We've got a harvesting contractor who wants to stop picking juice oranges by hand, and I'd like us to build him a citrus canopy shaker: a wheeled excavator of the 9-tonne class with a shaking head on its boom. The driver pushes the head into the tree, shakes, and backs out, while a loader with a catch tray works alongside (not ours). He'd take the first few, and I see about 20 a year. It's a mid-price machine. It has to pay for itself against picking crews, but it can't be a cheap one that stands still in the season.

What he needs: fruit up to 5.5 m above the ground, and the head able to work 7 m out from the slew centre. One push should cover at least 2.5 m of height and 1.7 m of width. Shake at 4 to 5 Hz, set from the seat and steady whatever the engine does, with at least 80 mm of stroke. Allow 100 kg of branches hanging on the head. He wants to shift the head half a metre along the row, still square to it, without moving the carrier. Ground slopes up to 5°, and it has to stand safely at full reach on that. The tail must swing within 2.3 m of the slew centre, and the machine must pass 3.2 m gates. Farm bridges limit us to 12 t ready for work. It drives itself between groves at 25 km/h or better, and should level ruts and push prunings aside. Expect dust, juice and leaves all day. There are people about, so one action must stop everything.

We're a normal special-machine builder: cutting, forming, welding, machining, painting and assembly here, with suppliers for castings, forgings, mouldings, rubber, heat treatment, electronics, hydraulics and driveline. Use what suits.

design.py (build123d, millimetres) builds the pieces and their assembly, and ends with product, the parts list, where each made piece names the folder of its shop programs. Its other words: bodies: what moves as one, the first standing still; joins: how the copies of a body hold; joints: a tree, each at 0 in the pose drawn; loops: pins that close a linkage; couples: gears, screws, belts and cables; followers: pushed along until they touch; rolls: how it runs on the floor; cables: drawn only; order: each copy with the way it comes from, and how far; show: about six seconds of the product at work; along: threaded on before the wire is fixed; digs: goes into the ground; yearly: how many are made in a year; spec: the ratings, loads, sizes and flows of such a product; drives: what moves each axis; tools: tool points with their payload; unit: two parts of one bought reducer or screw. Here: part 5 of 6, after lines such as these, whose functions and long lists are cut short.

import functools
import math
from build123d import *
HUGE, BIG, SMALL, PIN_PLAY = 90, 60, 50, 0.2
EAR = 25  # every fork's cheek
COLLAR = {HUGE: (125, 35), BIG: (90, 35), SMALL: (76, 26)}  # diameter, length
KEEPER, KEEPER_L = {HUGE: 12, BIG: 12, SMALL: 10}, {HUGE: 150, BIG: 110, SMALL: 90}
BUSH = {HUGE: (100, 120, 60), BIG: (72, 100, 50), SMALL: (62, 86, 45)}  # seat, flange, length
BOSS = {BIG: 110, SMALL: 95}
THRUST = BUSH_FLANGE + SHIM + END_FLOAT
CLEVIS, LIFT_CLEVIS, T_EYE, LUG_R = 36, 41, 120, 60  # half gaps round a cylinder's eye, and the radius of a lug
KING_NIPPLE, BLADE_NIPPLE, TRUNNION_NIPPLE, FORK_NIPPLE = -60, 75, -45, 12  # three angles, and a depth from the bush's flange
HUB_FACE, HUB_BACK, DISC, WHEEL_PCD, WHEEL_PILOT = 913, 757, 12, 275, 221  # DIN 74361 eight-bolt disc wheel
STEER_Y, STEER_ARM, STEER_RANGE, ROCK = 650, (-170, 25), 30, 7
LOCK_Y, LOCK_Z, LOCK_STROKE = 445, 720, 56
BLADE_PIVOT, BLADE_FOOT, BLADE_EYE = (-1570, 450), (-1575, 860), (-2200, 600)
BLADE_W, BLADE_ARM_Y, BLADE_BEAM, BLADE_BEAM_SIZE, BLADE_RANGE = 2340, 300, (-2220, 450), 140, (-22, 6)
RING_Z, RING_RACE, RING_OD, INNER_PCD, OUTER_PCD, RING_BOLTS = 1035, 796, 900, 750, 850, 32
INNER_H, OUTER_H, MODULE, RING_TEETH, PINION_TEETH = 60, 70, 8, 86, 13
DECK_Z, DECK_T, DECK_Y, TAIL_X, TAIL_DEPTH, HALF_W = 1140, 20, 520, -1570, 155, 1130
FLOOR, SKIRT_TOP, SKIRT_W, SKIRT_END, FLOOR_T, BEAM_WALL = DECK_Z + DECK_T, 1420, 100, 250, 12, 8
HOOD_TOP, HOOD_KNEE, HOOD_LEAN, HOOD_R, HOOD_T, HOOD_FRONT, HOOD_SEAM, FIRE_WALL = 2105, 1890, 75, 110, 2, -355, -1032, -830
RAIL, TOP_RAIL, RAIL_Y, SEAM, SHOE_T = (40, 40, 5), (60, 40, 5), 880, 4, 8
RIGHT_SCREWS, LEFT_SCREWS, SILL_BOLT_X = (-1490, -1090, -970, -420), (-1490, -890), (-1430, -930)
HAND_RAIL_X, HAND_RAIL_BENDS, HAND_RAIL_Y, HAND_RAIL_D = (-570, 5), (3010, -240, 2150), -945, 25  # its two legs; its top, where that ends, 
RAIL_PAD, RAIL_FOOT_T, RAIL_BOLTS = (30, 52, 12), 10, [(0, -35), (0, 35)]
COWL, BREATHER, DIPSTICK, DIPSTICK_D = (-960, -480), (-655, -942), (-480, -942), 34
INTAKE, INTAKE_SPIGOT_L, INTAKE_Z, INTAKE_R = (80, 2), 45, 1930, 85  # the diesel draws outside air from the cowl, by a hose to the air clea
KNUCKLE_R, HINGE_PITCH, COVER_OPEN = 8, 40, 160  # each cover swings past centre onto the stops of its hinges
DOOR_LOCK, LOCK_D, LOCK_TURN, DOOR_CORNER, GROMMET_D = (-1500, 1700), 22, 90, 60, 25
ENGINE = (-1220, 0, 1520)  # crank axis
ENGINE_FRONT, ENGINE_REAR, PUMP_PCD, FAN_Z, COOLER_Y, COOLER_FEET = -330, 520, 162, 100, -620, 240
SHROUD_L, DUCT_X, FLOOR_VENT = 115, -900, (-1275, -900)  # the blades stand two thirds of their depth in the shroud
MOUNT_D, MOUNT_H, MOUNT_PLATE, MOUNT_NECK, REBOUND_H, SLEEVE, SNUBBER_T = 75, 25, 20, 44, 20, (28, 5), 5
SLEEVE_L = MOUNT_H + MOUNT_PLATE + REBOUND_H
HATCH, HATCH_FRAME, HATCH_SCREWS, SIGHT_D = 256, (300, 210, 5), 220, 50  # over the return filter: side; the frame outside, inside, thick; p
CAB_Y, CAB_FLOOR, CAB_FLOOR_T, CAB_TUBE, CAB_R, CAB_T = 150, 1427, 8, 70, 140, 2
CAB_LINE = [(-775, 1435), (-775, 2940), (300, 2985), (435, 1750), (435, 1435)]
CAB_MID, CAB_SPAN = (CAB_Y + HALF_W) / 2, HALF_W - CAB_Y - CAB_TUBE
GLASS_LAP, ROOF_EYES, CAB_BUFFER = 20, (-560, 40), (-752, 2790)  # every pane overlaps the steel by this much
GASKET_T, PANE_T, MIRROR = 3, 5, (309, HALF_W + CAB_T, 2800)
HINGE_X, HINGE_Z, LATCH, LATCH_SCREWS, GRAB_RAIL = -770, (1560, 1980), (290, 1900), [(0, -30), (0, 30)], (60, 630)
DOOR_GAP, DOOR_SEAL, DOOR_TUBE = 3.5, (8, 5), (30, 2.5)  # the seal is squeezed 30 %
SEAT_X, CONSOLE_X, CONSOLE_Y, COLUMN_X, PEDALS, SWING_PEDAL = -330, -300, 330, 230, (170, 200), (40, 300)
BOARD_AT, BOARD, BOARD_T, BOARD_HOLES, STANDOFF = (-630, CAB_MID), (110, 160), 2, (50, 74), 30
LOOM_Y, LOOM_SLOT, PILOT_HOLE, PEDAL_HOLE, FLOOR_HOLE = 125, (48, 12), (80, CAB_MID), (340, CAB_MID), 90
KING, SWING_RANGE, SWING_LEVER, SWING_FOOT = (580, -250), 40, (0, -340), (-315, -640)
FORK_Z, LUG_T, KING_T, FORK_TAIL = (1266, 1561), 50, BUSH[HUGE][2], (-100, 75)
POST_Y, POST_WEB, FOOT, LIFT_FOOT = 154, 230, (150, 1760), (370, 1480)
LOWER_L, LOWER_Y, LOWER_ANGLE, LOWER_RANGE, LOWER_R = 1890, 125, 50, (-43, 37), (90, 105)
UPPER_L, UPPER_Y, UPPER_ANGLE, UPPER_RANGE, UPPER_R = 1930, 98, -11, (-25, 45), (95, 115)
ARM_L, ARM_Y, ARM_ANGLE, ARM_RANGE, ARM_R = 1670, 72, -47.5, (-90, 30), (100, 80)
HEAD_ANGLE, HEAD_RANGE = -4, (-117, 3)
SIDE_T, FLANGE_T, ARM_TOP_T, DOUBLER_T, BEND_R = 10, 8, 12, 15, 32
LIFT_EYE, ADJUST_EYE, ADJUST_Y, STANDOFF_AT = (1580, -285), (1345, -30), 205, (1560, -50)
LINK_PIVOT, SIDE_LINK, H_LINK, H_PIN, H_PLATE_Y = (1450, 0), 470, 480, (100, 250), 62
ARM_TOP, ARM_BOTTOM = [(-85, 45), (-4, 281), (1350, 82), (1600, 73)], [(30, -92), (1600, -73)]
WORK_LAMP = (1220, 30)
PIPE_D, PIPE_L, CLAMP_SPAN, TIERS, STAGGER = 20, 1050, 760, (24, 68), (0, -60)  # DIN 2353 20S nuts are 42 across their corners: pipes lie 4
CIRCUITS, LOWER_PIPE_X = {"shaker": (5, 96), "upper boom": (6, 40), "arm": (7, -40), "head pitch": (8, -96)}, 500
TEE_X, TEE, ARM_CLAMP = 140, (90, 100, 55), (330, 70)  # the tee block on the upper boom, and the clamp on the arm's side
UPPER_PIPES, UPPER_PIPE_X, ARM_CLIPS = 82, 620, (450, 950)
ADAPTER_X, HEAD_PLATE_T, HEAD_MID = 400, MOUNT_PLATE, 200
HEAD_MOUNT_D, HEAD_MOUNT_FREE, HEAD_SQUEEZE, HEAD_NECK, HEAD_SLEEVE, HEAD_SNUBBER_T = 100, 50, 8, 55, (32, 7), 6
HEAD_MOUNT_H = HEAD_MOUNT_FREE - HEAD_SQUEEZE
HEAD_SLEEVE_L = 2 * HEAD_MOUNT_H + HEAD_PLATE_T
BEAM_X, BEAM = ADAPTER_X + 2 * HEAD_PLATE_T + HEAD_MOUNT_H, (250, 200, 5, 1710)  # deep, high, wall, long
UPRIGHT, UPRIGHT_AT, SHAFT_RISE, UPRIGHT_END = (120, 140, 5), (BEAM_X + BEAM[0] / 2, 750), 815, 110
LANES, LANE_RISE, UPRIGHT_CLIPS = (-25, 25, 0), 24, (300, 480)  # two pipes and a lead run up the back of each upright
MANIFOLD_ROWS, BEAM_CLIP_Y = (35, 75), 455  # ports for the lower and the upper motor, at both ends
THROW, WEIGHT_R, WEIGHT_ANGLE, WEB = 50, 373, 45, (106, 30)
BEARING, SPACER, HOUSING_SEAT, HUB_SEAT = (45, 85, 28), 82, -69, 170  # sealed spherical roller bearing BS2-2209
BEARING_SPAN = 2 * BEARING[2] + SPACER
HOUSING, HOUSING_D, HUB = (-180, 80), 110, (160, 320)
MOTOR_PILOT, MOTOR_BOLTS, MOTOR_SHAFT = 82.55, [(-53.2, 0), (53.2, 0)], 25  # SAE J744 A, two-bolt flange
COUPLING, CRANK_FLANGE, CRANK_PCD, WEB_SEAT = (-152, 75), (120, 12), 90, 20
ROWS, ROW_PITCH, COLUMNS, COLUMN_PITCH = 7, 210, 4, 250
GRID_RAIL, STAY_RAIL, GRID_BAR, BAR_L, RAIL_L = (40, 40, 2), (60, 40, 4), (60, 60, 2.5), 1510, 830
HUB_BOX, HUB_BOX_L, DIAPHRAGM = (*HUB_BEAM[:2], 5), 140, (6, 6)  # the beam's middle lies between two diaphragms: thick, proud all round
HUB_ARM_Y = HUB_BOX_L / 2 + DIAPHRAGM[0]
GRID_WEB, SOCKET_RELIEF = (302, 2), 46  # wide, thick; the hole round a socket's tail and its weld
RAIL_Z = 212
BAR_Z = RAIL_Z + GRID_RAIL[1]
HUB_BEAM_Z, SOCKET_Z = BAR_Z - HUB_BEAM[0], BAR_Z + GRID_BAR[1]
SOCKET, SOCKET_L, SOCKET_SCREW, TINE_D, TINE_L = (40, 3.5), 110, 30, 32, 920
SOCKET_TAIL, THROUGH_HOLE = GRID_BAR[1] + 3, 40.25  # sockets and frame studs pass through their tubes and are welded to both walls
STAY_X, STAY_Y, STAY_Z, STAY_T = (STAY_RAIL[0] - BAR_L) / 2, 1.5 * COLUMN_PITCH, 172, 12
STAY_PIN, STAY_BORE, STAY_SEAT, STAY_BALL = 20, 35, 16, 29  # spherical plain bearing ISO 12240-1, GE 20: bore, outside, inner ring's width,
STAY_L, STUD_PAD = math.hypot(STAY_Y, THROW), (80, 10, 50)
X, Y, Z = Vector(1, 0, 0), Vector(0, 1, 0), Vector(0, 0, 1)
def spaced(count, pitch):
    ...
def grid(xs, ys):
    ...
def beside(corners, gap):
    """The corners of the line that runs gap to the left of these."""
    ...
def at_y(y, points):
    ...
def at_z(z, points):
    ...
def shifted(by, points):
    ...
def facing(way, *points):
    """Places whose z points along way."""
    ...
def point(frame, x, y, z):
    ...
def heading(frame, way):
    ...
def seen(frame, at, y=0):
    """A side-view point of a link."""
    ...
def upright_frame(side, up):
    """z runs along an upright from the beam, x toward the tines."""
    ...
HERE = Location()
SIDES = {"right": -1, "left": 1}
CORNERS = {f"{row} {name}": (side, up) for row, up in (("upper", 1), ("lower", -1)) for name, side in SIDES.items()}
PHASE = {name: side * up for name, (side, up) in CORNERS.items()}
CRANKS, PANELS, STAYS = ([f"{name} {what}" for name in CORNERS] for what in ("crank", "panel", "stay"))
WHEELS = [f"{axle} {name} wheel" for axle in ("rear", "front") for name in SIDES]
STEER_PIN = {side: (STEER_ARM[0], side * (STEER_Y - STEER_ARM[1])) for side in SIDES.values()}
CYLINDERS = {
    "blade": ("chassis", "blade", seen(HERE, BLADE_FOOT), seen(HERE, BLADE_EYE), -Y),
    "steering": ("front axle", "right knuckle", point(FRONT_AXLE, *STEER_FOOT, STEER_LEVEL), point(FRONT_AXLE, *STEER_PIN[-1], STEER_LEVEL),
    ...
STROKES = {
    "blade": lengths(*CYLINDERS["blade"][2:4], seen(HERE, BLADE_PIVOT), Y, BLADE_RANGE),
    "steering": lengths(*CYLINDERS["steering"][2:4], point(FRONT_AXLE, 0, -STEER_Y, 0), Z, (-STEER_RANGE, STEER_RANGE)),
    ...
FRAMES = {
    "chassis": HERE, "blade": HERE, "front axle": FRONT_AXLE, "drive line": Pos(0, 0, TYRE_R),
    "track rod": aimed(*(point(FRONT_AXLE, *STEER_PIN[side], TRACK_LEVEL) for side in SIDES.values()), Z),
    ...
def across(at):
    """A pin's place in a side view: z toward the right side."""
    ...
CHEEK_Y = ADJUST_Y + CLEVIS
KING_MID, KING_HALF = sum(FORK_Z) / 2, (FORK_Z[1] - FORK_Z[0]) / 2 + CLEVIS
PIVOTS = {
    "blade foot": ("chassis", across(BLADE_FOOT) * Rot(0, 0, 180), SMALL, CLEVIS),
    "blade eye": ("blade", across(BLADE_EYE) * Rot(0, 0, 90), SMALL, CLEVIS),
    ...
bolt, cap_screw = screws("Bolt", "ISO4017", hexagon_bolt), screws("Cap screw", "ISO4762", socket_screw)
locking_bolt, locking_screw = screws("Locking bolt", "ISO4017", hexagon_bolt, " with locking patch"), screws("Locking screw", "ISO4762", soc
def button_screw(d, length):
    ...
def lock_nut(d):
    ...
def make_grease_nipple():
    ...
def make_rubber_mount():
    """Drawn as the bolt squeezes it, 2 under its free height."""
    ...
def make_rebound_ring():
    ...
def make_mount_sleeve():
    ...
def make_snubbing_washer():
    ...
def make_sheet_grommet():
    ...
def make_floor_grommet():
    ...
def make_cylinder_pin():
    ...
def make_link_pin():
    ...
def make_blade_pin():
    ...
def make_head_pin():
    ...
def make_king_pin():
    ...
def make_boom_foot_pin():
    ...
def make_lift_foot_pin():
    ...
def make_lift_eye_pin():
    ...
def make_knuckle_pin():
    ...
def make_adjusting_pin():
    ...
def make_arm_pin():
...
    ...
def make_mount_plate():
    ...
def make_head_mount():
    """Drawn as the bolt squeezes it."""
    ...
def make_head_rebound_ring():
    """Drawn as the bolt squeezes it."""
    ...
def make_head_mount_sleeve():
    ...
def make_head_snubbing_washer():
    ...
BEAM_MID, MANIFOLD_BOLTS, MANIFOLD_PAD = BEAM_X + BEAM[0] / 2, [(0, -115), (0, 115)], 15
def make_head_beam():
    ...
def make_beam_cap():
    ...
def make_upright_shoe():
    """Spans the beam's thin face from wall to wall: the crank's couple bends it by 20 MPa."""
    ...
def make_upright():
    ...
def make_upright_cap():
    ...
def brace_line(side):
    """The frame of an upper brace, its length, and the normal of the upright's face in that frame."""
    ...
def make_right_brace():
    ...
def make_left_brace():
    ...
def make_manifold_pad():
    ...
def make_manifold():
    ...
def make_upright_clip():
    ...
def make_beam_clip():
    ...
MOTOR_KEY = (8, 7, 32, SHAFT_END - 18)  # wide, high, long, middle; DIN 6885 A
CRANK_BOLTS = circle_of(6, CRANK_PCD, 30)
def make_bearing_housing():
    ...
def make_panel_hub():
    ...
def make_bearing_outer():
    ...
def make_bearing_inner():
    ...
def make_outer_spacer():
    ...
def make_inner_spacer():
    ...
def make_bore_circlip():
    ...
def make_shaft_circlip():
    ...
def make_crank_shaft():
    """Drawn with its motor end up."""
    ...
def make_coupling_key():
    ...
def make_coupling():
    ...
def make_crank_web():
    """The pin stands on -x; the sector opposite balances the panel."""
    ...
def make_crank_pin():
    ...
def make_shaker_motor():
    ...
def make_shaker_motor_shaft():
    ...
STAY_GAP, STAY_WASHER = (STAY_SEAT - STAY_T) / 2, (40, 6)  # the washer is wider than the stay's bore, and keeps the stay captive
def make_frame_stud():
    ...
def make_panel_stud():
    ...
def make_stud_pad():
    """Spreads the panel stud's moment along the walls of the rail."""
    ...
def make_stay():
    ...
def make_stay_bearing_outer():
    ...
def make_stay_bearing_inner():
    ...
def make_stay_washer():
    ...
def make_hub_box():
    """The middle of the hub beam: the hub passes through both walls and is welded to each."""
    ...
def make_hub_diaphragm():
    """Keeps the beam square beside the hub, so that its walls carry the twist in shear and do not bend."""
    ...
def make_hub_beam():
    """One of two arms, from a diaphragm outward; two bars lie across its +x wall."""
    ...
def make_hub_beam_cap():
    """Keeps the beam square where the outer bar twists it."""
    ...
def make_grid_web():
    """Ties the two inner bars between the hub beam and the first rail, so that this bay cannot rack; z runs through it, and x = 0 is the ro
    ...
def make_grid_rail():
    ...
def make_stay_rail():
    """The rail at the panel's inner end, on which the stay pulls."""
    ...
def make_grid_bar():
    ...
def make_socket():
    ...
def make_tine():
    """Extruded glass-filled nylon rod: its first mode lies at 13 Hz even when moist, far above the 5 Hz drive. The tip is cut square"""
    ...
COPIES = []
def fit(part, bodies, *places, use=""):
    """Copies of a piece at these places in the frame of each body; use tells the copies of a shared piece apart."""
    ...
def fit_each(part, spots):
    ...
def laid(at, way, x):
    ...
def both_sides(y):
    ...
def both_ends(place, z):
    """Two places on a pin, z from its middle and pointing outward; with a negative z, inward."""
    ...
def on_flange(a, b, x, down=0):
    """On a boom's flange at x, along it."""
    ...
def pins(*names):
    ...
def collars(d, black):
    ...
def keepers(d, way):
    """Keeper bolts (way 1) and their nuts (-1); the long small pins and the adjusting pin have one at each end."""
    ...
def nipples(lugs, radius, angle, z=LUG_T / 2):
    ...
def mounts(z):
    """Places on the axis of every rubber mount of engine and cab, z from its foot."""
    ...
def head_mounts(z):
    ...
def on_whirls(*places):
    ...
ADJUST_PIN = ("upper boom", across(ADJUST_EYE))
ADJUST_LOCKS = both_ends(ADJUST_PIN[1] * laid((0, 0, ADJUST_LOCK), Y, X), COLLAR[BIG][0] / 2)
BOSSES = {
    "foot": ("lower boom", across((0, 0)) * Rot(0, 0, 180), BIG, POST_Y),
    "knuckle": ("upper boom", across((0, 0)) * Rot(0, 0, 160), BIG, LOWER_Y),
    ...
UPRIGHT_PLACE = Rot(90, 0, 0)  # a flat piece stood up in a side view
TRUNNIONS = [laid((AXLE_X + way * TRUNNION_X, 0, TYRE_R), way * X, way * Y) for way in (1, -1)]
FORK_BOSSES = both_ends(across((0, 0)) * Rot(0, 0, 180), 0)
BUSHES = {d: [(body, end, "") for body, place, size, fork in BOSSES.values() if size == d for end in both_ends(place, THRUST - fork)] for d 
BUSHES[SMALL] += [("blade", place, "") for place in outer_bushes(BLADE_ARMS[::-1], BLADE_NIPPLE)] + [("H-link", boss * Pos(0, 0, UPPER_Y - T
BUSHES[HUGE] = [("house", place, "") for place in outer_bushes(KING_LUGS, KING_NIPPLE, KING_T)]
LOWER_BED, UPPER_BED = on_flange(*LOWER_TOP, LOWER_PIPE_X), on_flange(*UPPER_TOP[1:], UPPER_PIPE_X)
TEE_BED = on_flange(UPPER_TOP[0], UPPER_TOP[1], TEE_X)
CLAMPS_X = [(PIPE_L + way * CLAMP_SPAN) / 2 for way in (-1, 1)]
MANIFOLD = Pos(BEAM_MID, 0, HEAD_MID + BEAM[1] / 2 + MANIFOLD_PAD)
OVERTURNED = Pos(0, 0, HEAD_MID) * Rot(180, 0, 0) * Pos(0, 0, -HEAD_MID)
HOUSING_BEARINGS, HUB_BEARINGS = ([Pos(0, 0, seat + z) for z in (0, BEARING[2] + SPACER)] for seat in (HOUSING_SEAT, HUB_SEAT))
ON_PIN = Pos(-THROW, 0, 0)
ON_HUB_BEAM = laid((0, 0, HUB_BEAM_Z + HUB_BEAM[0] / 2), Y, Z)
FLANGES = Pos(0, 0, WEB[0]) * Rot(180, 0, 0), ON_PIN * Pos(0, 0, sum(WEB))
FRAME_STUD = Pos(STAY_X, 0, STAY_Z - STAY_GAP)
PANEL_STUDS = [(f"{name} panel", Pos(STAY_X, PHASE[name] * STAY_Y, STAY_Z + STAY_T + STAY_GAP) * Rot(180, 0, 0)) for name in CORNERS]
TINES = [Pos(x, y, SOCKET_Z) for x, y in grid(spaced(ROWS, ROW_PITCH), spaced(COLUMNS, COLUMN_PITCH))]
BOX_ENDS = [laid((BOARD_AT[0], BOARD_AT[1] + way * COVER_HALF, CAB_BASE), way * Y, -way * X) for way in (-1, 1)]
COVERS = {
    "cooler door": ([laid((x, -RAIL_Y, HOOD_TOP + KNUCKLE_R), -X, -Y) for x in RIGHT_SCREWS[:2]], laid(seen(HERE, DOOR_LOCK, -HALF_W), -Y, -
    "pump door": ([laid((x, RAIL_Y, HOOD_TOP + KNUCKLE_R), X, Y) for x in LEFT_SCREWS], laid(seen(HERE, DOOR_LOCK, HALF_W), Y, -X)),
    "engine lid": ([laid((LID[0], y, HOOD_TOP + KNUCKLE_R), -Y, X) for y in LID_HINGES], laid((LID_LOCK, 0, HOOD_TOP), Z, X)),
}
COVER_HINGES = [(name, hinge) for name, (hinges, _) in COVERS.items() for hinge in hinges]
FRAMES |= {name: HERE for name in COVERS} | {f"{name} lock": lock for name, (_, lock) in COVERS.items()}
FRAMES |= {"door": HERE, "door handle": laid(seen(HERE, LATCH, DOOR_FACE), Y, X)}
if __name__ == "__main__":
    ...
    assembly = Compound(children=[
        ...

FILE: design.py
        *fit(make_hatch_frame(), "house", Pos(*FILTER, HOOD_TOP - HOOD_T - HATCH_FRAME[2])),  # Hatch frame
        *fit(make_filter_hatch(), "house", Pos(*FILTER, HOOD_TOP - HOOD_T)),  # Filter hatch
        *fit(button_screw(6, 10), "house", *facing(Z, *at_z(HOOD_TOP, shifted(FILTER, HATCH_HOLES))), use="hatch"),  # Button screw M6x10
        *fit(make_intake_spigot(), "house", Pos(*COWL, HOOD_TOP - HOOD_T - INTAKE_SPIGOT_L)),  # Intake spigot
        *fit(make_engine_lid(), "engine lid", Pos(0, 0, HOOD_TOP - HOOD_T)),  # Engine lid
        *fit_each(make_cover_hinge(), [("house", hinge, name) for name, hinge in COVER_HINGES]),  # Cover hinge
        *fit_each(make_cover_leaf(), [(name, hinge, "") for name, hinge in COVER_HINGES]),  # Cover leaf
        *fit_each(button_screw(5, 16), [("house", hinge * laid((SCREW_Y[0] - RAIL_Y, 4 - KNUCKLE_R, z), Y, X), name) for name, hinge in COVER_HINGES for z in spaced(2, HINGE_PITCH)]),  # Button screw M5x16
        *fit_each(make_lock_barrel(), [(name, lock, "") for name, (_, lock) in COVERS.items()]),  # Lock barrel
        *fit_each(make_lock_cam(), [(f"{name} lock", HERE, name) for name in COVERS]),  # Lock cam
        *fit(make_lock_keeper(), "house", *both_sides(HALF_W - LOCK_GRIP + KEEPER_T / 2)),  # Lock keeper
        *fit(make_duct_wall(), "house", Pos(DUCT_X, 0, 0)),  # Duct wall
        *fit(make_cooler_baffle(), "house", Pos(0, COOLER_Y - 80, 0)),  # Cooler baffle
        *fit(button_screw(6, 12), "house", *facing(-Y, *at_y(COOLER_Y - 80 - HOOD_T, shifted((ENGINE[0], FLOOR), BAFFLE_SCREWS))), use="baffle"),  # Button screw M6x12
        *fit(make_cowl(), "house", Pos(*COWL, HOOD_TOP)),  # Cowl
        *fit(make_cowl_cheek(), "house", *[Pos(*COWL, HOOD_TOP) * side for side in both_sides(100 + HOOD_T / 2)]),  # Cowl cheek

        *fit(make_hand_rail(), "house", Pos(0, HAND_RAIL_Y, 0) * UPRIGHT_PLACE),  # Hand rail
        *fit(make_hand_rail_pad(), "house", Pos(RAIL_PADS[0]), use="oil tank"),  # Hand rail pad
        *fit(make_hand_rail_pad(), "house", Pos(RAIL_PADS[1]), use="fuel tank"),  # Hand rail pad
        *fit(make_hand_rail_foot(), "house", *[Pos(pad + Z * RAIL_PAD[2]) for pad in RAIL_PADS]),  # Hand rail foot
        *fit(bolt(10, 20), "house", *[Pos(pad + (x, y, RAIL_PAD[2] + RAIL_FOOT_T)) for pad in RAIL_PADS for x, y in RAIL_BOLTS], use="hand rail"),  # Bolt M10x20
        *fit(button_screw(5, 10), "house", *facing(Z, *at_z(HOOD_TOP, grid(RIGHT_SCREWS[2:], [-y for y in SCREW_Y]))), *facing(-Y, *at_y(-HALF_W, grid(RIGHT_SCREWS[2:], [SILL_Z])))),  # Button screw M5x10

        *fit(make_cab_floor(), "house", Pos(0, 0, CAB_FLOOR)),  # Cab floor
        *fit(make_mount_seat(), "house", *[Pos(*at, CAB_BASE) for at in CAB_BOLTS]),  # Mount seat
        *fit(make_floor_grommet(), "house", *[Pos(*at, CAB_BASE) for at in FLOOR_HOLES]),  # Floor grommet
        *fit(make_cab_hoop(), "house", *[Pos(0, CAB_MID + y, 0) * UPRIGHT_PLACE for y in spaced(2, CAB_SPAN)]),  # Cab hoop
        *fit(make_cab_right_wall(), "house", Pos(0, CAB_Y, 0) * UPRIGHT_PLACE),  # Cab right wall
        *fit(make_cab_left_wall(), "house", Pos(0, HALF_W + CAB_T, 0) * UPRIGHT_PLACE),  # Cab left wall
        *fit(make_cab_roof(), "house"),  # Cab roof
        *fit(make_cab_front(), "house"),  # Cab front
        *fit(make_grab_rail(), "house", laid(seen(HERE, CAB_LINE[3], HALF_W + CAB_T) - X * 12, Y.cross(SLOPE), -Y)),  # Grab rail
        *fit(make_mirror(), "house", Pos(*MIRROR)),  # Mirror
        *fit(make_roof_eye(), "house", *[Pos(0, CAB_MID + y, 0) * on_flange(*beside(CAB_SKIN[1:3], CAB_T), x) for x, y in zip(ROOF_EYES, spaced(2, CAB_SPAN - 80))]),  # Roof eye
        *fit(make_cab_buffer(), "house", *facing(-Y, seen(HERE, CAB_BUFFER, CAB_Y - CAB_T))),  # Cab buffer
        *fit(make_side_gasket(), "house", Pos(0, CAB_Y - CAB_T, 0) * UPRIGHT_PLACE),  # Side gasket
        *fit(make_side_pane(), "house", Pos(0, CAB_Y - CAB_T - GASKET_T, 0) * UPRIGHT_PLACE),  # Side pane
        *fit(make_front_gasket(), "house", *FRONT_FACES),  # Front gasket
        *fit(make_front_pane(), "house", *[face * Pos(0, 0, GASKET_T) for face in FRONT_FACES]),  # Front pane
        *fit(make_rear_gasket(), "house", REAR_FACE),  # Rear gasket
        *fit(make_rear_pane(), "house", REAR_FACE * Pos(0, 0, GASKET_T)),  # Rear pane
        *fit(make_hinge_pin(), "house", *[Pos(*DOOR_AXIS, z) for z in HINGE_Z]),  # Hinge pin
        *fit(make_hinge_eye(), "door", *[Pos(*DOOR_AXIS, z) for z in HINGE_Z]),  # Hinge eye
        *fit(make_cab_door(), "door", Pos(0, DOOR_FACE, 0) * UPRIGHT_PLACE),  # Cab door
        *fit(make_door_frame(), "door", Pos(0, DOOR_BACK - DOOR_TUBE[0] / 2, 0) * UPRIGHT_PLACE),  # Door frame
        *fit(make_door_seal(), "door", Pos(0, DOOR_BACK, 0) * UPRIGHT_PLACE),  # Door seal
        *fit(make_side_gasket(), "door", Pos(0, DOOR_FACE + GASKET_T, 0) * UPRIGHT_PLACE),  # Side gasket
        *fit(make_side_pane(), "door", Pos(0, DOOR_FACE + GASKET_T + PANE_T, 0) * UPRIGHT_PLACE),  # Side pane
        *fit(make_latch_body(), "door", FRAMES["door handle"]),  # Latch body
        *fit(button_screw(6, 12), "door", *facing(-Y, *at_y(DOOR_BACK, shifted(LATCH, LATCH_SCREWS))), use="latch"),  # Button screw M6x12
        *fit(make_latch_handle(), "door handle"),  # Latch handle
        *fit(make_latch_cam(), "door handle"),  # Latch cam
        *fit(button_screw(6, 12), "door handle", *facing(-Z, (0, 0, CAM_Z - CAM_T - 2)), use="cam"),  # Button screw M6x12
        *fit(make_seat(), "house", Pos(SEAT_X, CAB_MID, CAB_BASE)),  # Seat
        *fit(make_console(), "house", *[Pos(*at, CAB_BASE) for at in CONSOLES]),  # Console
        *fit(make_stop_button(), "house", Pos(*CONSOLES[0], CAB_BASE) * Pos(STOP_AT)),  # Stop button
        *fit(make_speed_dial(), "house", Pos(*CONSOLES[1], CAB_BASE) * Pos(STOP_AT)),  # Speed dial
        *fit(make_steering_column(), "house", Pos(*CONTROLS[2], CAB_BASE)),  # Steering column
        *fit(make_brake_valve(), "house", Pos(*CONTROLS[3], CAB_BASE)),  # Brake valve
        *fit(make_pedal(), "house", *[Pos(*at, CAB_BASE) for at in CONTROLS[4:]]),  # Pedal
        *fit(bolt(8, 16), "house", *facing(Z, *at_z(CAB_BASE + 5, shifted((SEAT_X, CAB_MID), SEAT_BOLTS) + [p for at in CONTROLS for p in shifted(at, PAIR_BOLTS)])), use="cab"),  # Bolt M8x16
        *fit(make_standoff(), "house", *[Pos(*at, CAB_FLOOR) for at in shifted(BOARD_AT, BOARD_POSTS)]),  # Standoff
        *fit(make_relay_board(), "house", Pos(*BOARD_AT, CAB_FLOOR + STANDOFF)),  # Relay board
        *fit(button_screw(3, 8), "house", *[Pos(*at, CAB_FLOOR + STANDOFF + BOARD_T) for at in shifted(BOARD_AT, BOARD_POSTS)]),  # Button screw M3x8
        *fit(make_board_cover(), "house", Pos(*BOARD_AT, CAB_BASE)),  # Board cover
        *fit(make_cover_end(), "house", BOX_ENDS[0]),  # Cover end
        *fit(make_blank_cover_end(), "house", BOX_ENDS[1]),  # Blank cover end
        *fit(make_sheet_grommet(), "house", BOX_ENDS[0] * Pos(0, PLUG_Z - CAB_BASE, WALL_T), use="cover"),  # Sheet grommet
        *fit(make_loom_seal(), "house", Pos(BOARD_AT[0], BOARD_AT[1] + LOOM_Y, CAB_BASE)),  # Loom seal
        *fit(button_screw(6, 10), "house", *[Pos(*at, CAB_BASE + COVER_T) for at in shifted(BOARD_AT, COVER_SCREWS)], use="cover"),  # Button screw M6x10

        *fit(make_post_web(), "post", Pos(POST_WEB, 0, 0)),  # Post web
        *fit(make_post_lever(), "post", *[Pos(0, 0, FORK_Z[0] + z) for z in (-CLEVIS - EAR, CLEVIS)]),  # Post lever
        *fit(make_post_fork(), "post", *[Pos(0, 0, FORK_Z[1] + z) for z in (-CLEVIS - EAR, CLEVIS)]),  # Post fork
        *fit(make_post_side(), "post", *both_sides(POST_Y + EAR / 2)),  # Post side
        *fit(make_lift_lug(), "post", *both_sides(LIFT_CLEVIS + EAR / 2)),  # Lift lug
        *fit(make_king_collar(), "post", *both_ends(PIVOTS["king"][1], KING_HALF + EAR), *both_ends(PIVOTS["king"][1], 2 * CLEVIS + EAR - KING_HALF)),  # King collar
        *fit(make_swing_barrel(), "swing barrel"),  # Swing barrel
        *fit(make_swing_rod(), "swing rod"),  # Swing rod

        *fit(make_lower_boom_side(), "lower boom", *both_sides(LOWER_Y + SIDE_T / 2)),  # Lower boom side
        *fit(make_lower_boom_top(), "lower boom"),  # Lower boom top
        *fit(make_lower_boom_bottom(), "lower boom"),  # Lower boom bottom
        *fit(make_lower_foot_baffle(), "lower boom"),  # Lower foot baffle
        *fit(make_lower_mid_baffle(), "lower boom"),  # Lower mid baffle
        *fit(make_knuckle_doubler(), "lower boom", *both_sides(LOWER_Y + SIDE_T + DOUBLER_T / 2)),  # Knuckle doubler
        *fit(make_spacer_boss(), "lower boom", *both_ends(across(LIFT_EYE), 0)),  # Spacer boss
        *fit(make_cheek_standoff(), "lower boom", *both_ends(across(STANDOFF_AT), LOWER_Y + SIDE_T)),  # Cheek standoff
        *fit(make_outer_cheek(), "lower boom", *both_sides(CHEEK_Y + EAR / 2)),  # Outer cheek
        *fit(make_group_clamp(), "lower boom", *[LOWER_BED * Pos(x, 0, 0) for x in CLAMPS_X]),  # Group clamp
        *fit(make_oil_pipe(), "lower boom", *[LOWER_BED * laid((x, y, z), X, Y) for _, y in CIRCUITS.values() for x, z in zip(STAGGER, TIERS)]),  # Oil pipe
        *fit(make_work_lamp(), "lower boom", across(WORK_LAMP) * Pos(0, 0, LOWER_Y + SIDE_T)),  # Work lamp
        *fit(bolt(10, 16), "lower boom", across(WORK_LAMP) * Pos(0, 0, LOWER_Y + SIDE_T + 5)),  # Bolt M10x16
        *fit(make_lift_barrel(), "lift barrel"),  # Lift barrel
        *fit(make_lift_rod(), "lift rod"),  # Lift rod

        *fit(make_upper_boom_side(), "upper boom", *both_sides(UPPER_Y + SIDE_T / 2)),  # Upper boom side
        *fit(make_upper_boom_top(), "upper boom"),  # Upper boom top
        *fit(make_upper_boom_bottom(), "upper boom"),  # Upper boom bottom
        *fit(make_upper_root_baffle(), "upper boom"),  # Upper root baffle
        *fit(make_upper_lug_baffle(), "upper boom"),  # Upper lug baffle
        *fit(make_upper_end_baffle(), "upper boom"),  # Upper end baffle
        *fit(make_arm_pivot_doubler(), "upper boom", *both_sides(UPPER_Y + SIDE_T + DOUBLER_T / 2)),  # Arm pivot doubler
        *fit(make_adjusting_boss(), "upper boom", across(ADJUST_EYE) * Pos(0, 0, -ADJUST_BOSS_L / 2)),  # Adjusting boss
        *fit(make_arm_cylinder_lug(), "upper boom", *both_sides(CLEVIS + EAR / 2)),  # Arm cylinder lug
        *fit(make_twin_clamp(), "upper boom", *[UPPER_BED * Pos(x, y, 0) for x, y in grid(CLAMPS_X, (-UPPER_PIPES, UPPER_PIPES))]),  # Twin clamp
        *fit(make_oil_pipe(), "upper boom", *[UPPER_BED * laid((x, y, z), X, Y) for y in (-UPPER_PIPES, UPPER_PIPES) for x, z in zip(STAGGER, TIERS)]),  # Oil pipe
        *fit(make_tee_block(), "upper boom", TEE_BED),  # Tee block
        *fit(make_adjusting_barrel(), [f"{name} adjusting barrel" for name in SIDES]),  # Adjusting barrel
        *fit(make_adjusting_rod(), [f"{name} adjusting rod" for name in SIDES]),  # Adjusting rod
        *fit(make_adjusting_pin(), *ADJUST_PIN, use="adjusting eye"),  # Adjusting pin
        *fit(make_end_ring(), "upper boom", *both_ends(ADJUST_PIN[1], CHEEK_Y)),  # End ring

        *fit(make_arm_side(), "arm", *both_sides(ARM_Y + FLANGE_T / 2)),  # Arm side
        *fit(make_arm_top(), "arm"),  # Arm top
        *fit(make_arm_bottom(), "arm"),  # Arm bottom
        *fit(make_arm_root_baffle(), "arm"),  # Arm root baffle
        *fit(make_arm_end_baffle(), "arm"),  # Arm end baffle
        *fit(make_arm_bearing_plate(), "arm", *both_sides(CLEVIS + EAR / 2)),  # Arm bearing plate
        *fit(make_hose_guide(), "arm", *[on_flange(*ARM_BOTTOM, x, 180) for x in ARM_CLIPS]),  # Hose guide
        *fit(make_twin_clamp(), "arm", laid(seen(HERE, ARM_CLAMP, -ARM_Y - FLANGE_T), -Y, Z)),  # Twin clamp
        *fit(make_arm_barrel(), "arm barrel"),  # Arm barrel
        *fit(make_arm_rod(), "arm rod"),  # Arm rod
        *fit(make_pitch_barrel(), "pitch barrel"),  # Pitch barrel
        *fit(make_pitch_rod(), "pitch rod"),  # Pitch rod
        *fit(make_side_link(), "side links", *both_sides(UPPER_Y + EAR / 2)),  # Side link
        *fit(make_h_link_web(), "H-link"),  # H link web
        *fit(make_h_link_plate(), "H-link", *both_sides(H_PLATE_Y)),  # H link plate
        *fit(make_fork_boss(), "H-link", *FORK_BOSSES),  # Fork boss
        *fit(make_grease_nipple(), "H-link", *nipples(FORK_BOSSES, BOSS[SMALL] / 2, 0, UPPER_Y - THRUST - FORK_NIPPLE)),  # Grease nipple

        *fit(make_foot_boss(), *BOSSES["foot"][:2]),  # Foot boss
        *fit(make_knuckle_boss(), *BOSSES["knuckle"][:2]),  # Knuckle boss
        *fit(make_arm_boss(), *BOSSES["arm"][:2]),  # Arm boss
        *fit_each(make_link_boss(), [(body, place, "") for body, place, d, _ in BOSSES.values() if d == SMALL]),  # Link boss
        *fit_each(make_large_bush(), BUSHES[BIG]),  # Large bush
        *fit_each(make_small_bush(), BUSHES[SMALL]),  # Small bush
        *fit_each(shim(SMALL), BUSHES[SMALL]),  # Shim 50
        *fit_each(shim(BIG), BUSHES[BIG]),  # Shim 60
        *fit_each(shim(HUGE), BUSHES[HUGE] + [("chassis", block, "") for block in TRUNNIONS]),  # Shim 90
        *fit_each(make_grease_nipple(), [(body, place * Rot(0, 90, 0) * Pos(0, 0, BOSS[d] / 2), "") for body, place, d, _ in BOSSES.values()]),  # Grease nipple
        *fit_each(make_large_collar(), collars(BIG, False)),  # Large collar
        *fit_each(make_small_collar(), collars(SMALL, False)),  # Small collar
        *fit_each(make_black_collar(), collars(SMALL, True)),  # Black collar
        *fit_each(make_blade_pin(), pins("blade foot", "blade eye", "right blade pivot", "left blade pivot")),  # Blade pin
        *fit_each(make_cylinder_pin(), pins("swing foot", "swing eye", "arm foot", "arm eye", "pitch foot")),  # Cylinder pin
        *fit_each(make_link_pin(), pins("link pivot", "pitch eye")),  # Link pin
        *fit_each(make_head_pin(), pins("head pivot", "head link")),  # Head pin
        *fit_each(make_king_pin(), pins("king")),  # King pin
        *fit_each(make_boom_foot_pin(), pins("boom foot")),  # Boom foot pin
        *fit_each(make_lift_foot_pin(), pins("lift foot")),  # Lift foot pin
        *fit_each(make_lift_eye_pin(), pins("lift eye")),  # Lift eye pin
        *fit_each(make_knuckle_pin(), pins("knuckle")),  # Knuckle pin
        *fit_each(make_arm_pin(), pins("arm pivot")),  # Arm pin
        *fit_each(bolt(KEEPER[HUGE], KEEPER_L[HUGE]), keepers(HUGE, 1)),  # Bolt M12x150
        *fit_each(bolt(KEEPER[BIG], KEEPER_L[BIG]), keepers(BIG, 1)),  # Bolt M12x110
        *fit_each(lock_nut(12), keepers(HUGE, -1) + keepers(BIG, -1)),  # Lock nut M12
        *fit_each(bolt(KEEPER[SMALL], KEEPER_L[SMALL]), keepers(SMALL, 1)),  # Bolt M10x90
        *fit_each(lock_nut(10), keepers(SMALL, -1)),  # Lock nut M10
        *fit(bolt(KEEPER[BIG], KEEPER_L[BIG]), "upper boom", ADJUST_LOCKS[0], use="adjusting lock"),  # Bolt M12x110
        *fit(lock_nut(KEEPER[BIG]), "upper boom", ADJUST_LOCKS[1], use="adjusting lock"),  # Lock nut M12

        *fit_each(make_rubber_mount(), mounts(0)),  # Rubber mount
        *fit_each(make_mount_sleeve(), mounts(0)),  # Mount sleeve
        *fit_each(make_rebound_ring(), mounts(MOUNT_H + MOUNT_PLATE)),  # Rebound ring
        *fit_each(make_snubbing_washer(), mounts(SLEEVE_L)),  # Snubbing washer
        *fit_each(locking_bolt(16, 90), mounts(SLEEVE_L + SNUBBER_T)),  # Locking bolt M16x90

        *fit(make_adapter_ear(), "head", *both_sides(UPPER_Y + EAR / 2)),  # Adapter ear
        *fit(make_adapter_plate(), "head", Pos(ADAPTER_X, 0, 0)),  # Adapter plate
        *fit(make_mount_plate(), "head", Pos(BEAM_X - HEAD_PLATE_T, 0, 0)),  # Mount plate
        *fit(make_head_mount(), "head", *head_mounts(0)),  # Head mount
        *fit(make_head_mount_sleeve(), "head", *head_mounts(0)),  # Head mount sleeve
        *fit(make_head_rebound_ring(), "head", *head_mounts(HEAD_MOUNT_H + HEAD_PLATE_T)),  # Head rebound ring
        *fit(make_head_snubbing_washer(), "head", *head_mounts(HEAD_SLEEVE_L)),  # Head snubbing washer
        *fit(locking_bolt(16, 130), "head", *head_mounts(HEAD_SLEEVE_L + HEAD_SNUBBER_T)),  # Locking bolt M16x130
        *fit(make_head_beam(), "head", laid((BEAM_MID, BEAM[3] / 2, HEAD_MID), -Y, X)),  # Head beam
        *fit(make_beam_cap(), "head", *[laid((BEAM_MID, side * BEAM[3] / 2, HEAD_MID), side * Y, X) for side in SIDES.values()]),  # Beam cap
        *fit(make_upright(), "head", *[upright_frame(*corner) for corner in CORNERS.values()]),  # Upright
        *fit(make_upright_cap(), "head", *[upright_frame(*corner) * Pos(0, 0, SHAFT_RISE + UPRIGHT_END) for corner in CORNERS.values()]),  # Upright cap
        *fit(make_right_brace(), "head", brace_line(-1)[0], OVERTURNED * brace_line(-1)[0]),  # Right brace
        *fit(make_left_brace(), "head", brace_line(1)[0], OVERTURNED * brace_line(1)[0]),  # Left brace
        *fit(make_upright_shoe(), "head", *[laid((BEAM_MID, side * UPRIGHT_AT[1], HEAD_MID + up * BEAM[1] / 2), up * Z, X) for side, up in CORNERS.values()]),  # Upright shoe
        *fit(make_upright_clip(), "head", *[upright_frame(*corner) * laid((-UPRIGHT[0] / 2, 0, z), -X, Z) for corner in CORNERS.values() for z in UPRIGHT_CLIPS]),  # Upright clip
        *fit(make_beam_clip(), "head", *[MANIFOLD * side * laid((0, 0, -MANIFOLD_PAD), Z, Y) for side in both_sides(BEAM_CLIP_Y)]),  # Beam clip
        *fit(make_manifold_pad(), "head", *[MANIFOLD * Pos(x, y, -MANIFOLD_PAD) for x, y in MANIFOLD_BOLTS]),  # Manifold pad
        *fit(make_manifold(), "head", MANIFOLD),  # Manifold
        *fit(locking_bolt(10, 25), "head", *[MANIFOLD * Pos(x, y, 12) for x, y in MANIFOLD_BOLTS]),  # Locking bolt M10x25
        *fit(make_bearing_housing(), "head", *on_whirls(HERE)),  # Bearing housing
        *fit(make_bearing_outer(), "head", *on_whirls(HOUSING_BEARINGS[0]), use="shaft rear"),  # Bearing outer
        *fit(make_bearing_outer(), "head", *on_whirls(HOUSING_BEARINGS[1]), use="shaft front"),  # Bearing outer
        *fit(make_bearing_inner(), CRANKS, HOUSING_BEARINGS[0], use="shaft rear"),  # Bearing inner
        *fit(make_bearing_inner(), CRANKS, HOUSING_BEARINGS[1], use="shaft front"),  # Bearing inner
        *fit(make_outer_spacer(), "head", *on_whirls(Pos(0, 0, HOUSING_SEAT + BEARING[2])), use="shaft"),  # Outer spacer
        *fit(make_inner_spacer(), CRANKS, Pos(0, 0, HOUSING_SEAT + BEARING[2]), use="shaft"),  # Inner spacer
        *fit(make_bore_circlip(), "head", *on_whirls(Pos(0, 0, HOUSING_SEAT + BEARING_SPAN)), use="shaft"),  # Bore circlip
        *fit(make_shaft_circlip(), CRANKS, Pos(0, 0, HOUSING_SEAT - 1.75), use="shaft"),  # Shaft circlip
        *fit(make_crank_shaft(), CRANKS, FLANGES[0]),  # Crank shaft
        *fit(make_coupling_key(), CRANKS, Pos(MOTOR_SHAFT / 2 - 4.01, 0, MOTOR_KEY[3])),  # Coupling key
        *fit(make_coupling(), CRANKS, Pos(0, 0, COUPLING[0])),  # Coupling
        *fit(make_shaker_motor(), "head", *on_whirls(Pos(0, 0, HOUSING[0]))),  # Shaker motor
        *fit(make_shaker_motor_shaft(), CRANKS, Pos(0, 0, HOUSING[0])),  # Shaker motor shaft
        *fit(locking_screw(12, 35), "head", *on_whirls(*facing(-Z, *at_z(HOUSING[0] - 15, MOTOR_BOLTS))), use="motor"),  # Locking screw M12x35
        *fit(make_crank_web(), CRANKS, Pos(0, 0, WEB[0])),  # Crank web
        *fit(make_crank_pin(), CRANKS, FLANGES[1]),  # Crank pin
        *fit(locking_bolt(12, 30), CRANKS, *[flange * Pos(x, y, CRANK_FLANGE[1]) for flange in FLANGES for x, y in CRANK_BOLTS]),  # Locking bolt M12x30
        *fit(make_bearing_outer(), PANELS, HUB_BEARINGS[0], use="hub rear"),  # Bearing outer
        *fit(make_bearing_outer(), PANELS, HUB_BEARINGS[1], use="hub front"),  # Bearing outer
        *fit(make_bearing_inner(), CRANKS, ON_PIN * HUB_BEARINGS[0], use="hub rear"),  # Bearing inner
        *fit(make_bearing_inner(), CRANKS, ON_PIN * HUB_BEARINGS[1], use="hub front"),  # Bearing inner
        *fit(make_outer_spacer(), PANELS, Pos(0, 0, HUB_SEAT + BEARING[2]), use="hub"),  # Outer spacer
        *fit(make_inner_spacer(), CRANKS, ON_PIN * Pos(0, 0, HUB_SEAT + BEARING[2]), use="hub"),  # Inner spacer
        *fit(make_bore_circlip(), PANELS, Pos(0, 0, HUB_SEAT + BEARING_SPAN), use="hub"),  # Bore circlip
        *fit(make_shaft_circlip(), CRANKS, ON_PIN * Pos(0, 0, HUB_SEAT + BEARING_SPAN), use="hub"),  # Shaft circlip
        *fit(make_panel_hub(), PANELS),  # Panel hub
        *fit(make_hub_box(), PANELS, ON_HUB_BEAM * Pos(0, 0, -HUB_BOX_L / 2)),  # Hub box
        *fit(make_hub_diaphragm(), PANELS, *both_ends(ON_HUB_BEAM, HUB_BOX_L / 2)),  # Hub diaphragm
        *fit(make_hub_beam(), PANELS, *both_ends(ON_HUB_BEAM, HUB_ARM_Y)),  # Hub beam
        *fit(make_hub_beam_cap(), PANELS, *both_ends(ON_HUB_BEAM, RAIL_L / 2)),  # Hub beam cap
        *fit(make_grid_web(), PANELS, *[Rot(0, 0, turn) * Pos(ROW_PITCH, 0, BAR_Z - GRID_WEB[1]) for turn in (0, 180)]),  # Grid web
        *fit(make_stay_rail(), PANELS, laid((STAY_X, -RAIL_L / 2, RAIL_Z + STAY_RAIL[1] / 2), Y, X)),  # Stay rail
        *fit(make_grid_rail(), PANELS, *[laid((x, -RAIL_L / 2, RAIL_Z + GRID_RAIL[1] / 2), Y, X) for x in spaced(ROWS + 1, ROW_PITCH)[1:] if abs(x) > ROW_PITCH]),  # Grid rail

        *fit(make_grid_bar(), PANELS, *[laid((-BAR_L / 2, y, SOCKET_Z - GRID_BAR[1] / 2), X, Y) for y in spaced(COLUMNS, COLUMN_PITCH)]),  # Grid bar
        *fit(make_socket(), PANELS, *[tine * Pos(0, 0, -SOCKET_TAIL) for tine in TINES]),  # Socket
        *fit(make_tine(), PANELS, *TINES),  # Tine
        *fit(cap_screw(6, 50), PANELS, *[tine * Pos(SOCKET[0] / 2, 0, SOCKET_SCREW) * Rot(0, 90, 0) for tine in TINES]),  # Cap screw M6x50
        *fit(lock_nut(6), PANELS, *[tine * Pos(-SOCKET[0] / 2, 0, SOCKET_SCREW) * Rot(0, -90, 0) for tine in TINES]),  # Lock nut M6
        *fit(make_frame_stud(), "head", *on_whirls(FRAME_STUD)),  # Frame stud
        *fit_each(make_panel_stud(), [(body, place, "") for body, place in PANEL_STUDS]),  # Panel stud
        *fit_each(make_stud_pad(), [(f"{name} panel", Pos(STAY_X, PHASE[name] * STAY_Y, RAIL_Z - STUD_PAD[1]), "") for name in CORNERS]),  # Stud pad
        *fit(make_stay(), STAYS),  # Stay
        *fit(make_stay_bearing_outer(), STAYS, Pos(0, 0, STAY_T / 2), use="frame stud"),  # Stay bearing outer
        *fit(make_stay_bearing_outer(), STAYS, Pos(STAY_L, 0, STAY_T / 2), use="panel stud"),  # Stay bearing outer
        *fit(make_stay_bearing_inner(), "head", *on_whirls(FRAME_STUD * Pos(0, 0, STAY_SEAT / 2)), use="frame stud"),  # Stay bearing inner
        *fit_each(make_stay_bearing_inner(), [(body, place * Pos(0, 0, STAY_SEAT / 2), "panel stud") for body, place in PANEL_STUDS]),  # Stay bearing inner
        *fit(make_stay_washer(), "head", *on_whirls(FRAME_STUD * Pos(0, 0, STAY_SEAT)), use="frame stud"),  # Stay washer
        *fit(locking_bolt(10, 20), "head", *on_whirls(FRAME_STUD * Pos(0, 0, STAY_SEAT + STAY_WASHER[1])), use="frame stud"),  # Locking bolt M10x20
        *fit_each(make_stay_washer(), [(body, place * Pos(0, 0, STAY_SEAT), "panel stud") for body, place in PANEL_STUDS]),  # Stay washer
        *fit_each(locking_bolt(10, 20), [(body, place * Pos(0, 0, STAY_SEAT + STAY_WASHER[1]), "panel stud") for body, place in PANEL_STUDS]),  # Locking bolt M10x20
    ])


# ---------------------------------------------------------------- joints


def pick(piece, *of):
    """The copies of a piece, or only those on one of these bodies or in one of these uses."""
    return [c for c in COPIES if c["piece"] == piece and (not of or c["body"] in of or c["use"] in of)]


def one(piece, *of):
    return next((copy["name"] for copy in pick(piece, *of)), None)


def joint(name, on, moves, at=(0, 0, 0), axis=-Y, span=None, kind="hinge", **more):
    """at and axis are given in the frame of the body that moves."""
    return {"name": name, "type": kind, "on": on, "moves": moves, "at": point(FRAMES[moves], *at), "axis": heading(FRAMES[moves], axis), **({"range": list(span)} if span else {}), **more}


def loop(a, b, at=(0, 0, 0), axis=Y):
    return {"between": [a, b], "at": point(FRAMES[a], *at), "axis": heading(FRAMES[a], axis)}


def ram(name):
    """The names of a cylinder's barrel and rod."""
    return [c["name"] for c in COPIES if c["body"] in (f"{name} barrel", f"{name} rod")]


JOINTS = [
    *[joint(wheel, "chassis" if "rear" in wheel else f"{wheel.split()[1]} knuckle", wheel, (0, 0, HUB_FACE), Z * SIDES[wheel.split()[1]]) for wheel in WHEELS],
    joint("drive line", "chassis", "drive line", axis=X),
    # The ground rocks the axle on the move; for work the check valves of the two rams lock it
    joint("axle rocking", "chassis", "front axle", axis=X, span=(-ROCK, ROCK), holds_by="load"),
    *[joint(f"{name} lock ram", "chassis", f"{name} lock ram", axis=Z, span=(-LOCK_STROKE, LOCK_STROKE), kind="slide") for name in SIDES],
    joint("steering", "front axle", "right knuckle", axis=Z, span=(-STEER_RANGE, STEER_RANGE)),
    joint("left steering", "front axle", "left knuckle", axis=Z),
    joint("track rod", "right knuckle", "track rod", axis=Y),
    joint("blade", "chassis", "blade", seen(HERE, BLADE_PIVOT), Y, BLADE_RANGE),
    joint("slew", "chassis", "house", (0, 0, RING_Z + INNER_H / 2), Z),
    joint("slew pinion", "house", "slew pinion", (0, 0, FLOOR), Z),
    joint("cab door", "house", "door", (*DOOR_AXIS, HINGE_Z[0]), Z, (0, DOOR_SWING), after={"door handle": LATCH_TURN}, holds_by=["Latch cam-1", "Cab left wall-1"], lifts_off=True),
    joint("door handle", "door", "door handle", axis=Z, span=(0, LATCH_TURN), holds_by=["Latch body-1", "Latch handle-1"]),
    *[joint(name, "house", name, (hinges[0].position + hinges[1].position) / 2, heading(hinges[0], Z), (0, COVER_OPEN), after={f"{name} lock": LOCK_TURN}, holds_by=[one("Lock cam", name), keeper])
      for (name, (hinges, _)), keeper in zip(COVERS.items(), ("Lock keeper-1", "Lock keeper-2", "Bonnet bow-2"))],
    *[joint(f"{name} lock", name, f"{name} lock", axis=Z, span=(0, LOCK_TURN), holds_by=[one("Lock barrel", name), one("Lock cam", name)]) for name in COVERS],
    joint("boom swing", "house", "post", (0, 0, KING_MID), Z, (-SWING_RANGE, SWING_RANGE)),
    joint("lower boom", "post", "lower boom", span=LOWER_RANGE),
    joint("upper boom", "lower boom", "upper boom", span=UPPER_RANGE, holds_by=ram("right adjusting")),
    joint("arm", "upper boom", "arm", span=ARM_RANGE),
    joint("head pitch", "arm", "head", span=HEAD_RANGE),
    joint("side links", "arm", "side links"),
    joint("H-link", "side links", "H-link"),
    *[joint(f"{name} cylinder", on, f"{name} barrel") for name, (on, *_) in CYLINDERS.items()],
    *[joint(f"{name} stroke", f"{name} barrel", f"{name} rod", axis=X, span=(shut - now, full - now), kind="slide") for name, (now, shut, full) in STROKES.items()],
    *[joint(crank, "head", crank, axis=Z) for crank in CRANKS],
    *[joint(panel, crank, panel, (0, 0, HUB_SEAT + BEARING_SPAN / 2), Z) for crank, panel in zip(CRANKS, PANELS)],
    *[joint(stay, "head", stay, (0, 0, STAY_T / 2), Z) for stay in STAYS],
]
LOOPS = [
    loop("track rod", "left knuckle", (2 * STEER_PIN[1][1], 0, 0)),
    loop("H-link", "head", (H_LINK, 0, 0)),
    *[loop(f"{name} rod", works) for name, (_, works, *_) in CYLINDERS.items()],
    *[loop(stay, panel, (STAY_L, 0, STAY_T / 2), Z) for stay, panel in zip(STAYS, PANELS)],
]

# N m at the joint, from bore and lever: rated at 25 MPa, peak at the 28 MPa relief. Closed spools and load-holding valves are the brakes.
# A cylinder's lever changes along its stroke; each figure holds where its load is greatest, and at the ends of a range it may fall to a third on the arm and to two thirds elsewhere
DRIVES = [
    {"joint": "drive line", "by": ["Transfer box-1", "Transfer output-1"], "rated": 1350, "peak": 1500, "speed": 15700, "brake": True},  # torque in low gear, speed in high gear
    {"joint": "steering", "by": ram("steering"), "rated": 4200, "peak": 6000, "speed": 15, "brake": True},  # on its own pump, 11 and 16 MPa
    {"joint": "blade", "by": ram("blade"), "rated": 54000, "peak": 61000, "speed": 10, "brake": True},
    {"joint": "slew", "by": ["Slew drive-1", "Slew pinion-1"], "rated": 20000, "peak": 22500, "speed": 60, "brake": True},
    {"joint": "boom swing", "by": ram("swing"), "rated": 23000, "peak": 26000, "speed": 15, "brake": True},
    {"joint": "lower boom", "by": ram("lift"), "rated": 94000, "peak": 105000, "speed": 20, "brake": True},
    {"joint": "upper boom", "by": ram("right adjusting"), "rated": 97000, "peak": 109000, "speed": 15, "brake": True},  # both cylinders together, of which one is named
    {"joint": "arm", "by": ram("arm"), "rated": 55000, "peak": 62000, "speed": 30, "brake": True},
    {"joint": "head pitch", "by": ram("pitch"), "rated": 21000, "peak": 23500, "speed": 30, "brake": True},
    *[{"joint": crank, "by": [f"Shaker motor-{k}", f"Shaker motor shaft-{k}"], "rated": 130, "peak": 250, "speed": 1800} for k, crank in enumerate(CRANKS, 1)],  # 10 MPa across each motor of a pair; 30 L/min at the regulator's stop
]


# ---------------------------------------------------------------- joins: MIG fillet welds, press fits, bonded panes


def joined(kind, piece, *others):
    """Joins each copy of a piece to the copies of the others that it touches on its own body."""
    def solid(copy):
        if "solid" not in copy:
            copy["solid"] = copy["place"] * copy["part"]
            copy["box"] = copy["solid"].bounding_box(optimal=False)
        return copy["solid"]

    def touch(a, b):
        first, second = solid(a), solid(b)
        return all(p - 1 < q for p, q in zip((*a["box"].min, *b["box"].min), (*b["box"].max, *a["box"].max))) and first.distance_to(second) < 0.6

    return [[a["name"], b["name"], kind] for other in others for a in pick(piece) for b in pick(other, a["body"]) if (other != piece or a["name"] < b["name"]) and touch(a, b)]


WELDS = {
    "Frame top": ("Frame side", "Frame rear", "Trunnion plate", "Gearbox plate", "Tower ring"),
    "Frame side": ("Frame rear", "Trunnion plate", "Gearbox plate", "Axle pad", "Step arm"),
    "Frame rear": ("Blade pivot lug", "Blade foot lug"),
    "Step side": ("Step arm", "Step tread"),
    "Blade beam": ("Mouldboard", "Blade end", "Blade arm", "Blade eye lug"),
    "Mouldboard": ("Blade end",),
    "Black collar": ("Blade pivot lug", "Blade foot lug", "Blade eye lug", "Adapter ear"),
    "Deck plate": ("Deck ring", "Deck web", "Bulkhead", "Tail plate", "Right floor", "Left floor"),
    "Deck web": ("Bulkhead", "Tail plate", "Swing lug", "Tank beam", "Cab beam", "Front cab beam"),
    "Bulkhead": ("King lug",),
    "Swing rib": ("Swing lug", "Deck web", "Deck plate"),
    "Cab pad": ("Cab beam", "Front cab beam"),
    "Side beam": ("Tail plate", "Right floor", "Right nose", "Tank beam"),
    "Left side beam": ("Tail plate", "Left floor", "Left nose", "Cab beam"),
    "Left nose": ("Front cab beam",),
    "Right floor": ("Right nose",),
    "Left floor": ("Left nose", "Battery tray"),
    "Hood post": ("Post foot",),
    "Right top rail": ("Hood post", "Hood front", "Duct wall"),
    "Right sill": ("Duct wall", "Lock keeper"),
    "Left sill": ("Lock keeper",),
    "Bonnet": ("Bonnet bow", "Hatch frame", "Intake spigot"),
    **{piece: ("Cooler door", "Pump door", "Engine lid") for piece in ("Cover leaf", "Lock barrel")},
    "Left top rail": ("Hood post", "Fire wall"),
    "Hood front": ("Right sill",),
    "Fire wall": ("Left sill",),
    "Oil tank front": ("Oil tank back", "Oil tank floor", "Oil tank roof"),
    "Oil tank back": ("Oil tank floor", "Oil tank roof", "Suction port", "Return port"),
    "Oil tank floor": ("Drain cock",),
    "Oil tank roof": ("Oil breather", "Dipstick", "Hand rail pad"),
    "Fuel tank front": ("Fuel tank back", "Fuel tank floor", "Fuel tank roof"),
    "Fuel tank back": ("Fuel tank floor", "Fuel tank roof"),
    "Fuel tank roof": ("Fuel cap", "Fuel pickup", "Hand rail pad"),
    "Cowl cheek": ("Cowl", "Bonnet"),
    "Hand rail": ("Hand rail foot",),
    "Cab hoop": ("Cab floor", "Cab right wall", "Cab left wall", "Cab roof", "Cab front"),
    "Cab right wall": ("Cab floor",),
    "Cab roof": ("Cab front", "Cab floor", "Roof eye"),
    "Cab floor": ("Mount seat",),
    "Board cover": ("Cover end", "Blank cover end"),
    "Cab front": ("Cab floor",),
    "Cab left wall": ("Mirror", "Grab rail", "Hinge pin", "Cab floor"),
    "Cab door": ("Hinge eye", "Door frame"),
    "Post web": ("Post lever", "Post fork", "Post side", "Lift lug"),
    "Post side": ("Post lever", "Post fork"),
    "Lower boom side": ("Lower boom top", "Lower boom bottom", "Lower foot baffle", "Lower mid baffle", "Foot boss", "Spacer boss", "Knuckle doubler", "Cheek standoff"),
    "Outer cheek": ("Cheek standoff",),
    "Lower boom top": ("Group clamp",),
    "Upper boom side": ("Upper boom top", "Upper boom bottom", "Upper root baffle", "Upper lug baffle", "Upper end baffle", "Knuckle boss", "Adjusting boss", "Arm pivot doubler"),
    "Upper boom top": ("Upper root baffle", "Upper lug baffle", "Arm cylinder lug", "Twin clamp", "Tee block"),
    "Arm side": ("Twin clamp", "Arm top", "Arm bottom", "Arm root baffle", "Arm end baffle", "Arm boss", "Link boss"),
    "Arm top": ("Arm root baffle", "Arm bearing plate"),
    "Arm bottom": ("Hose guide",),
    "H link plate": ("H link web", "Fork boss", "Link boss"),
    "King collar": ("Post lever", "Post fork"),
    "Large collar": ("Post side", "Lift lug", "Outer cheek", "Knuckle doubler", "Arm pivot doubler"),
    "Small collar": ("Swing lug", "Post lever", "Arm cylinder lug", "Arm bearing plate", "Side link"),
    "Adapter plate": ("Adapter ear",),
    "Head beam": ("Mount plate", "Manifold pad", "Beam cap", "Beam clip", "Upright shoe", "Right brace", "Left brace"),
    "Upright": ("Upright shoe", "Upright cap", "Upright clip", "Right brace", "Left brace", "Bearing housing", "Frame stud"),
    "Hub box": ("Panel hub", "Hub diaphragm"),
    "Hub beam": ("Hub diaphragm", "Hub beam cap", "Grid bar"),
    "Stay rail": ("Grid bar", "Stud pad"),
    "Stud pad": ("Panel stud",),
    "Grid bar": ("Grid rail", "Grid web", "Socket"),
}
PRESSED = {
    "King bush": ("King lug",),
    "Large bush": ("Foot boss", "Knuckle boss", "Arm boss"),
    "Small bush": ("Blade arm", "Link boss", "Fork boss"),
    "Trunnion bush": ("Trunnion block",),
    "Stay bearing outer": ("Stay",),
    "Bearing outer": ("Bearing housing", "Panel hub"),
    "Standoff": ("Cab floor",),
    "Intake hose": ("Air cleaner", "Intake spigot"),
}
BONDED = {"Side gasket": ("Cab right wall", "Cab door", "Side pane"), "Front gasket": ("Cab front", "Front pane"), "Rear gasket": ("Cab roof", "Rear pane"), "Door seal": ("Cab door",),
          "Loom seal": ("Cab floor",), "Cab buffer": ("Cab right wall",)}
SNAPPED = {"Bore circlip": ("Bearing housing", "Panel hub"), "Shaft circlip": ("Crank shaft", "Crank pin"), "Head lamp": ("Right nose",),
           "Deck plug": ("Deck plate",), "Sheet grommet": ("Hood front", "Cover end"), "Floor grommet": ("Cab floor",)}
CLAMPED = {"Oil pipe": ("Group clamp", "Twin clamp"), "Master switch": ("Battery",), "Hose clip": ("Intake hose",)}
JOINS = [join for kind, table in (("weld", WELDS), ("press", PRESSED), ("glue", BONDED), ("snap", SNAPPED), ("clamp", CLAMPED)) for piece, others in table.items() for join in joined(kind, piece, *others)]

# ---------------------------------------------------------------- order of assembly

OWN, BACK, OUT = (0, 0, 1), (0, 0, -1), None


def coming(copy, way):
    """A Vector is a way in the copy's body, a tuple one in the copy's own frame; OUT is from its own side."""
    frame, place = FRAMES[copy["body"]], copy["place"]
    return heading(frame * place if isinstance(way, tuple) else frame, Y * math.copysign(1, place.position.Y) if way is OUT else way)


def put(piece, way, travel, *of, side=0):
    """One step for the copies that come from one direction."""
    steps = {}
    for copy in pick(piece, *of):
        if side * copy["place"].position.Y >= 0:
            steps.setdefault(tuple(round(v, 6) for v in coming(copy, way)), []).append(copy["name"])
    return [{"put": names, "from": way, "travel": travel} for way, names in steps.items()]


def each(way, travel, *pieces, of=()):
    return [step for piece in pieces for step in put(piece, way, travel, *of)]


def unit(way, travel, *pieces, of=()):
    """The parts of a bought unit go in together."""
    first, *others = (pick(piece, *of) for piece in pieces)
    return [{"put": [copy["name"], *(c["name"] for copies in others for c in copies[k::len(first)])], "from": coming(copy, way), "travel": travel} for k, copy in enumerate(first)]


def aside(name, way, travel, *steps):
    """Built and welded on the bench, then brought in whole; a list of moves leads round what is there."""
    return [{"group": name, "steps": sum(steps, [])}, {"put": [f"@{name}"], **({"path": way} if isinstance(way, list) else {"from": way, "travel": travel})}]


def through_door(piece, *of, copies=slice(None), lift=100, lane=55):
    """In through the doorway along the lane at this x, across to its place, and down."""
    return [{"put": [c["name"]], "path": [move for move in (Z * lift, X * (lane - c["place"].position.X), Y * 1200) if move.length]} for c in pick(piece, *of)[copies]]


def driven(piece, *of):
    """Screws go in along their own axes."""
    return put(piece, OWN, int(piece.rpartition("x")[2]) + 3, *of)


def singly(steps, *then):
    """In a tight place: one copy at a time, with further moves out of it."""
    return [{"put": [name], "path": [Vector(step["from"]) * (step["travel"] + 20 * bool(then)), *then]} for step in steps for name in step["put"]]


def pinned(piece, name):
    """A pin, its keeper bolt and its nut."""
    _, _, d, half = PIVOTS[name]
    return put(piece, OWN, 2 * (half + EAR + COLLAR[d][1]) + 5, name) + kept(name, d)


def kept(name, d):
    return driven(f"Bolt M{KEEPER[d]}x{KEEPER_L[d]}", name) + put(f"Lock nut M{KEEPER[d]}", OWN, 22, name)


def cylinder(name, way, travel, kind=None):
    kind = (kind or name).capitalize()
    return unit(way, travel, f"{kind} barrel", f"{kind} rod", of=(f"{name} barrel", f"{name} rod"))


def bushed(body, *bushes):
    """Bushes pressed into their line-bored seats, the shims stuck on their flanges with grease, and the nipples."""
    return each(BACK, 70, *bushes, *(f"Shim {d}" for d in BUSH), of=[body]) + put("Grease nipple", OWN, 12, body)


def hung(cover):
    """A cover's hinges and its lock."""
    return [*({**step, "from": Z} for step in unit(OWN, 30, "Cover leaf", "Cover hinge", of=[cover])), *unit(BACK, 30, "Lock barrel", "Lock cam", of=[cover])]


def bearings(use):
    """Two bearings with their spacers, and the circlip in the bore."""
    return [*unit(OWN, 160, "Bearing outer", "Bearing inner", of=[f"{use} rear"]), *each(OWN, 140, "Outer spacer", "Inner spacer", of=[use]),
            *unit(OWN, 40, "Bearing outer", "Bearing inner", of=[f"{use} front"]), *put("Bore circlip", OWN, 20, use)]


def only(steps, k):
    """Of steps that repeat for the four cranks, those of the k-th."""
    return steps[k::len(CRANKS)]


def welded_panel(k, panel):
    """The hub beam is welded by itself, and then onto the back of the finished grid."""
    way = heading(FRAMES[panel], Z)
    beam = aside(f"{panel} hub beam", -way, 160, put("Hub box", Z, 0, panel), put("Panel hub", -Z, 160, panel), each(OWN, 20, "Hub diaphragm", "Hub beam", "Hub beam cap", of=[panel]))
    return aside(panel, way, 170, put("Stay rail", Z, 0, panel), put("Grid bar", Z, 60, panel), put("Grid rail", -Z, 50, panel), put("Socket", Z, 70, panel),
                 each(-Z, 50, "Grid web", "Stud pad", "Panel stud", of=[panel]), beam, only(bearings("hub"), k))
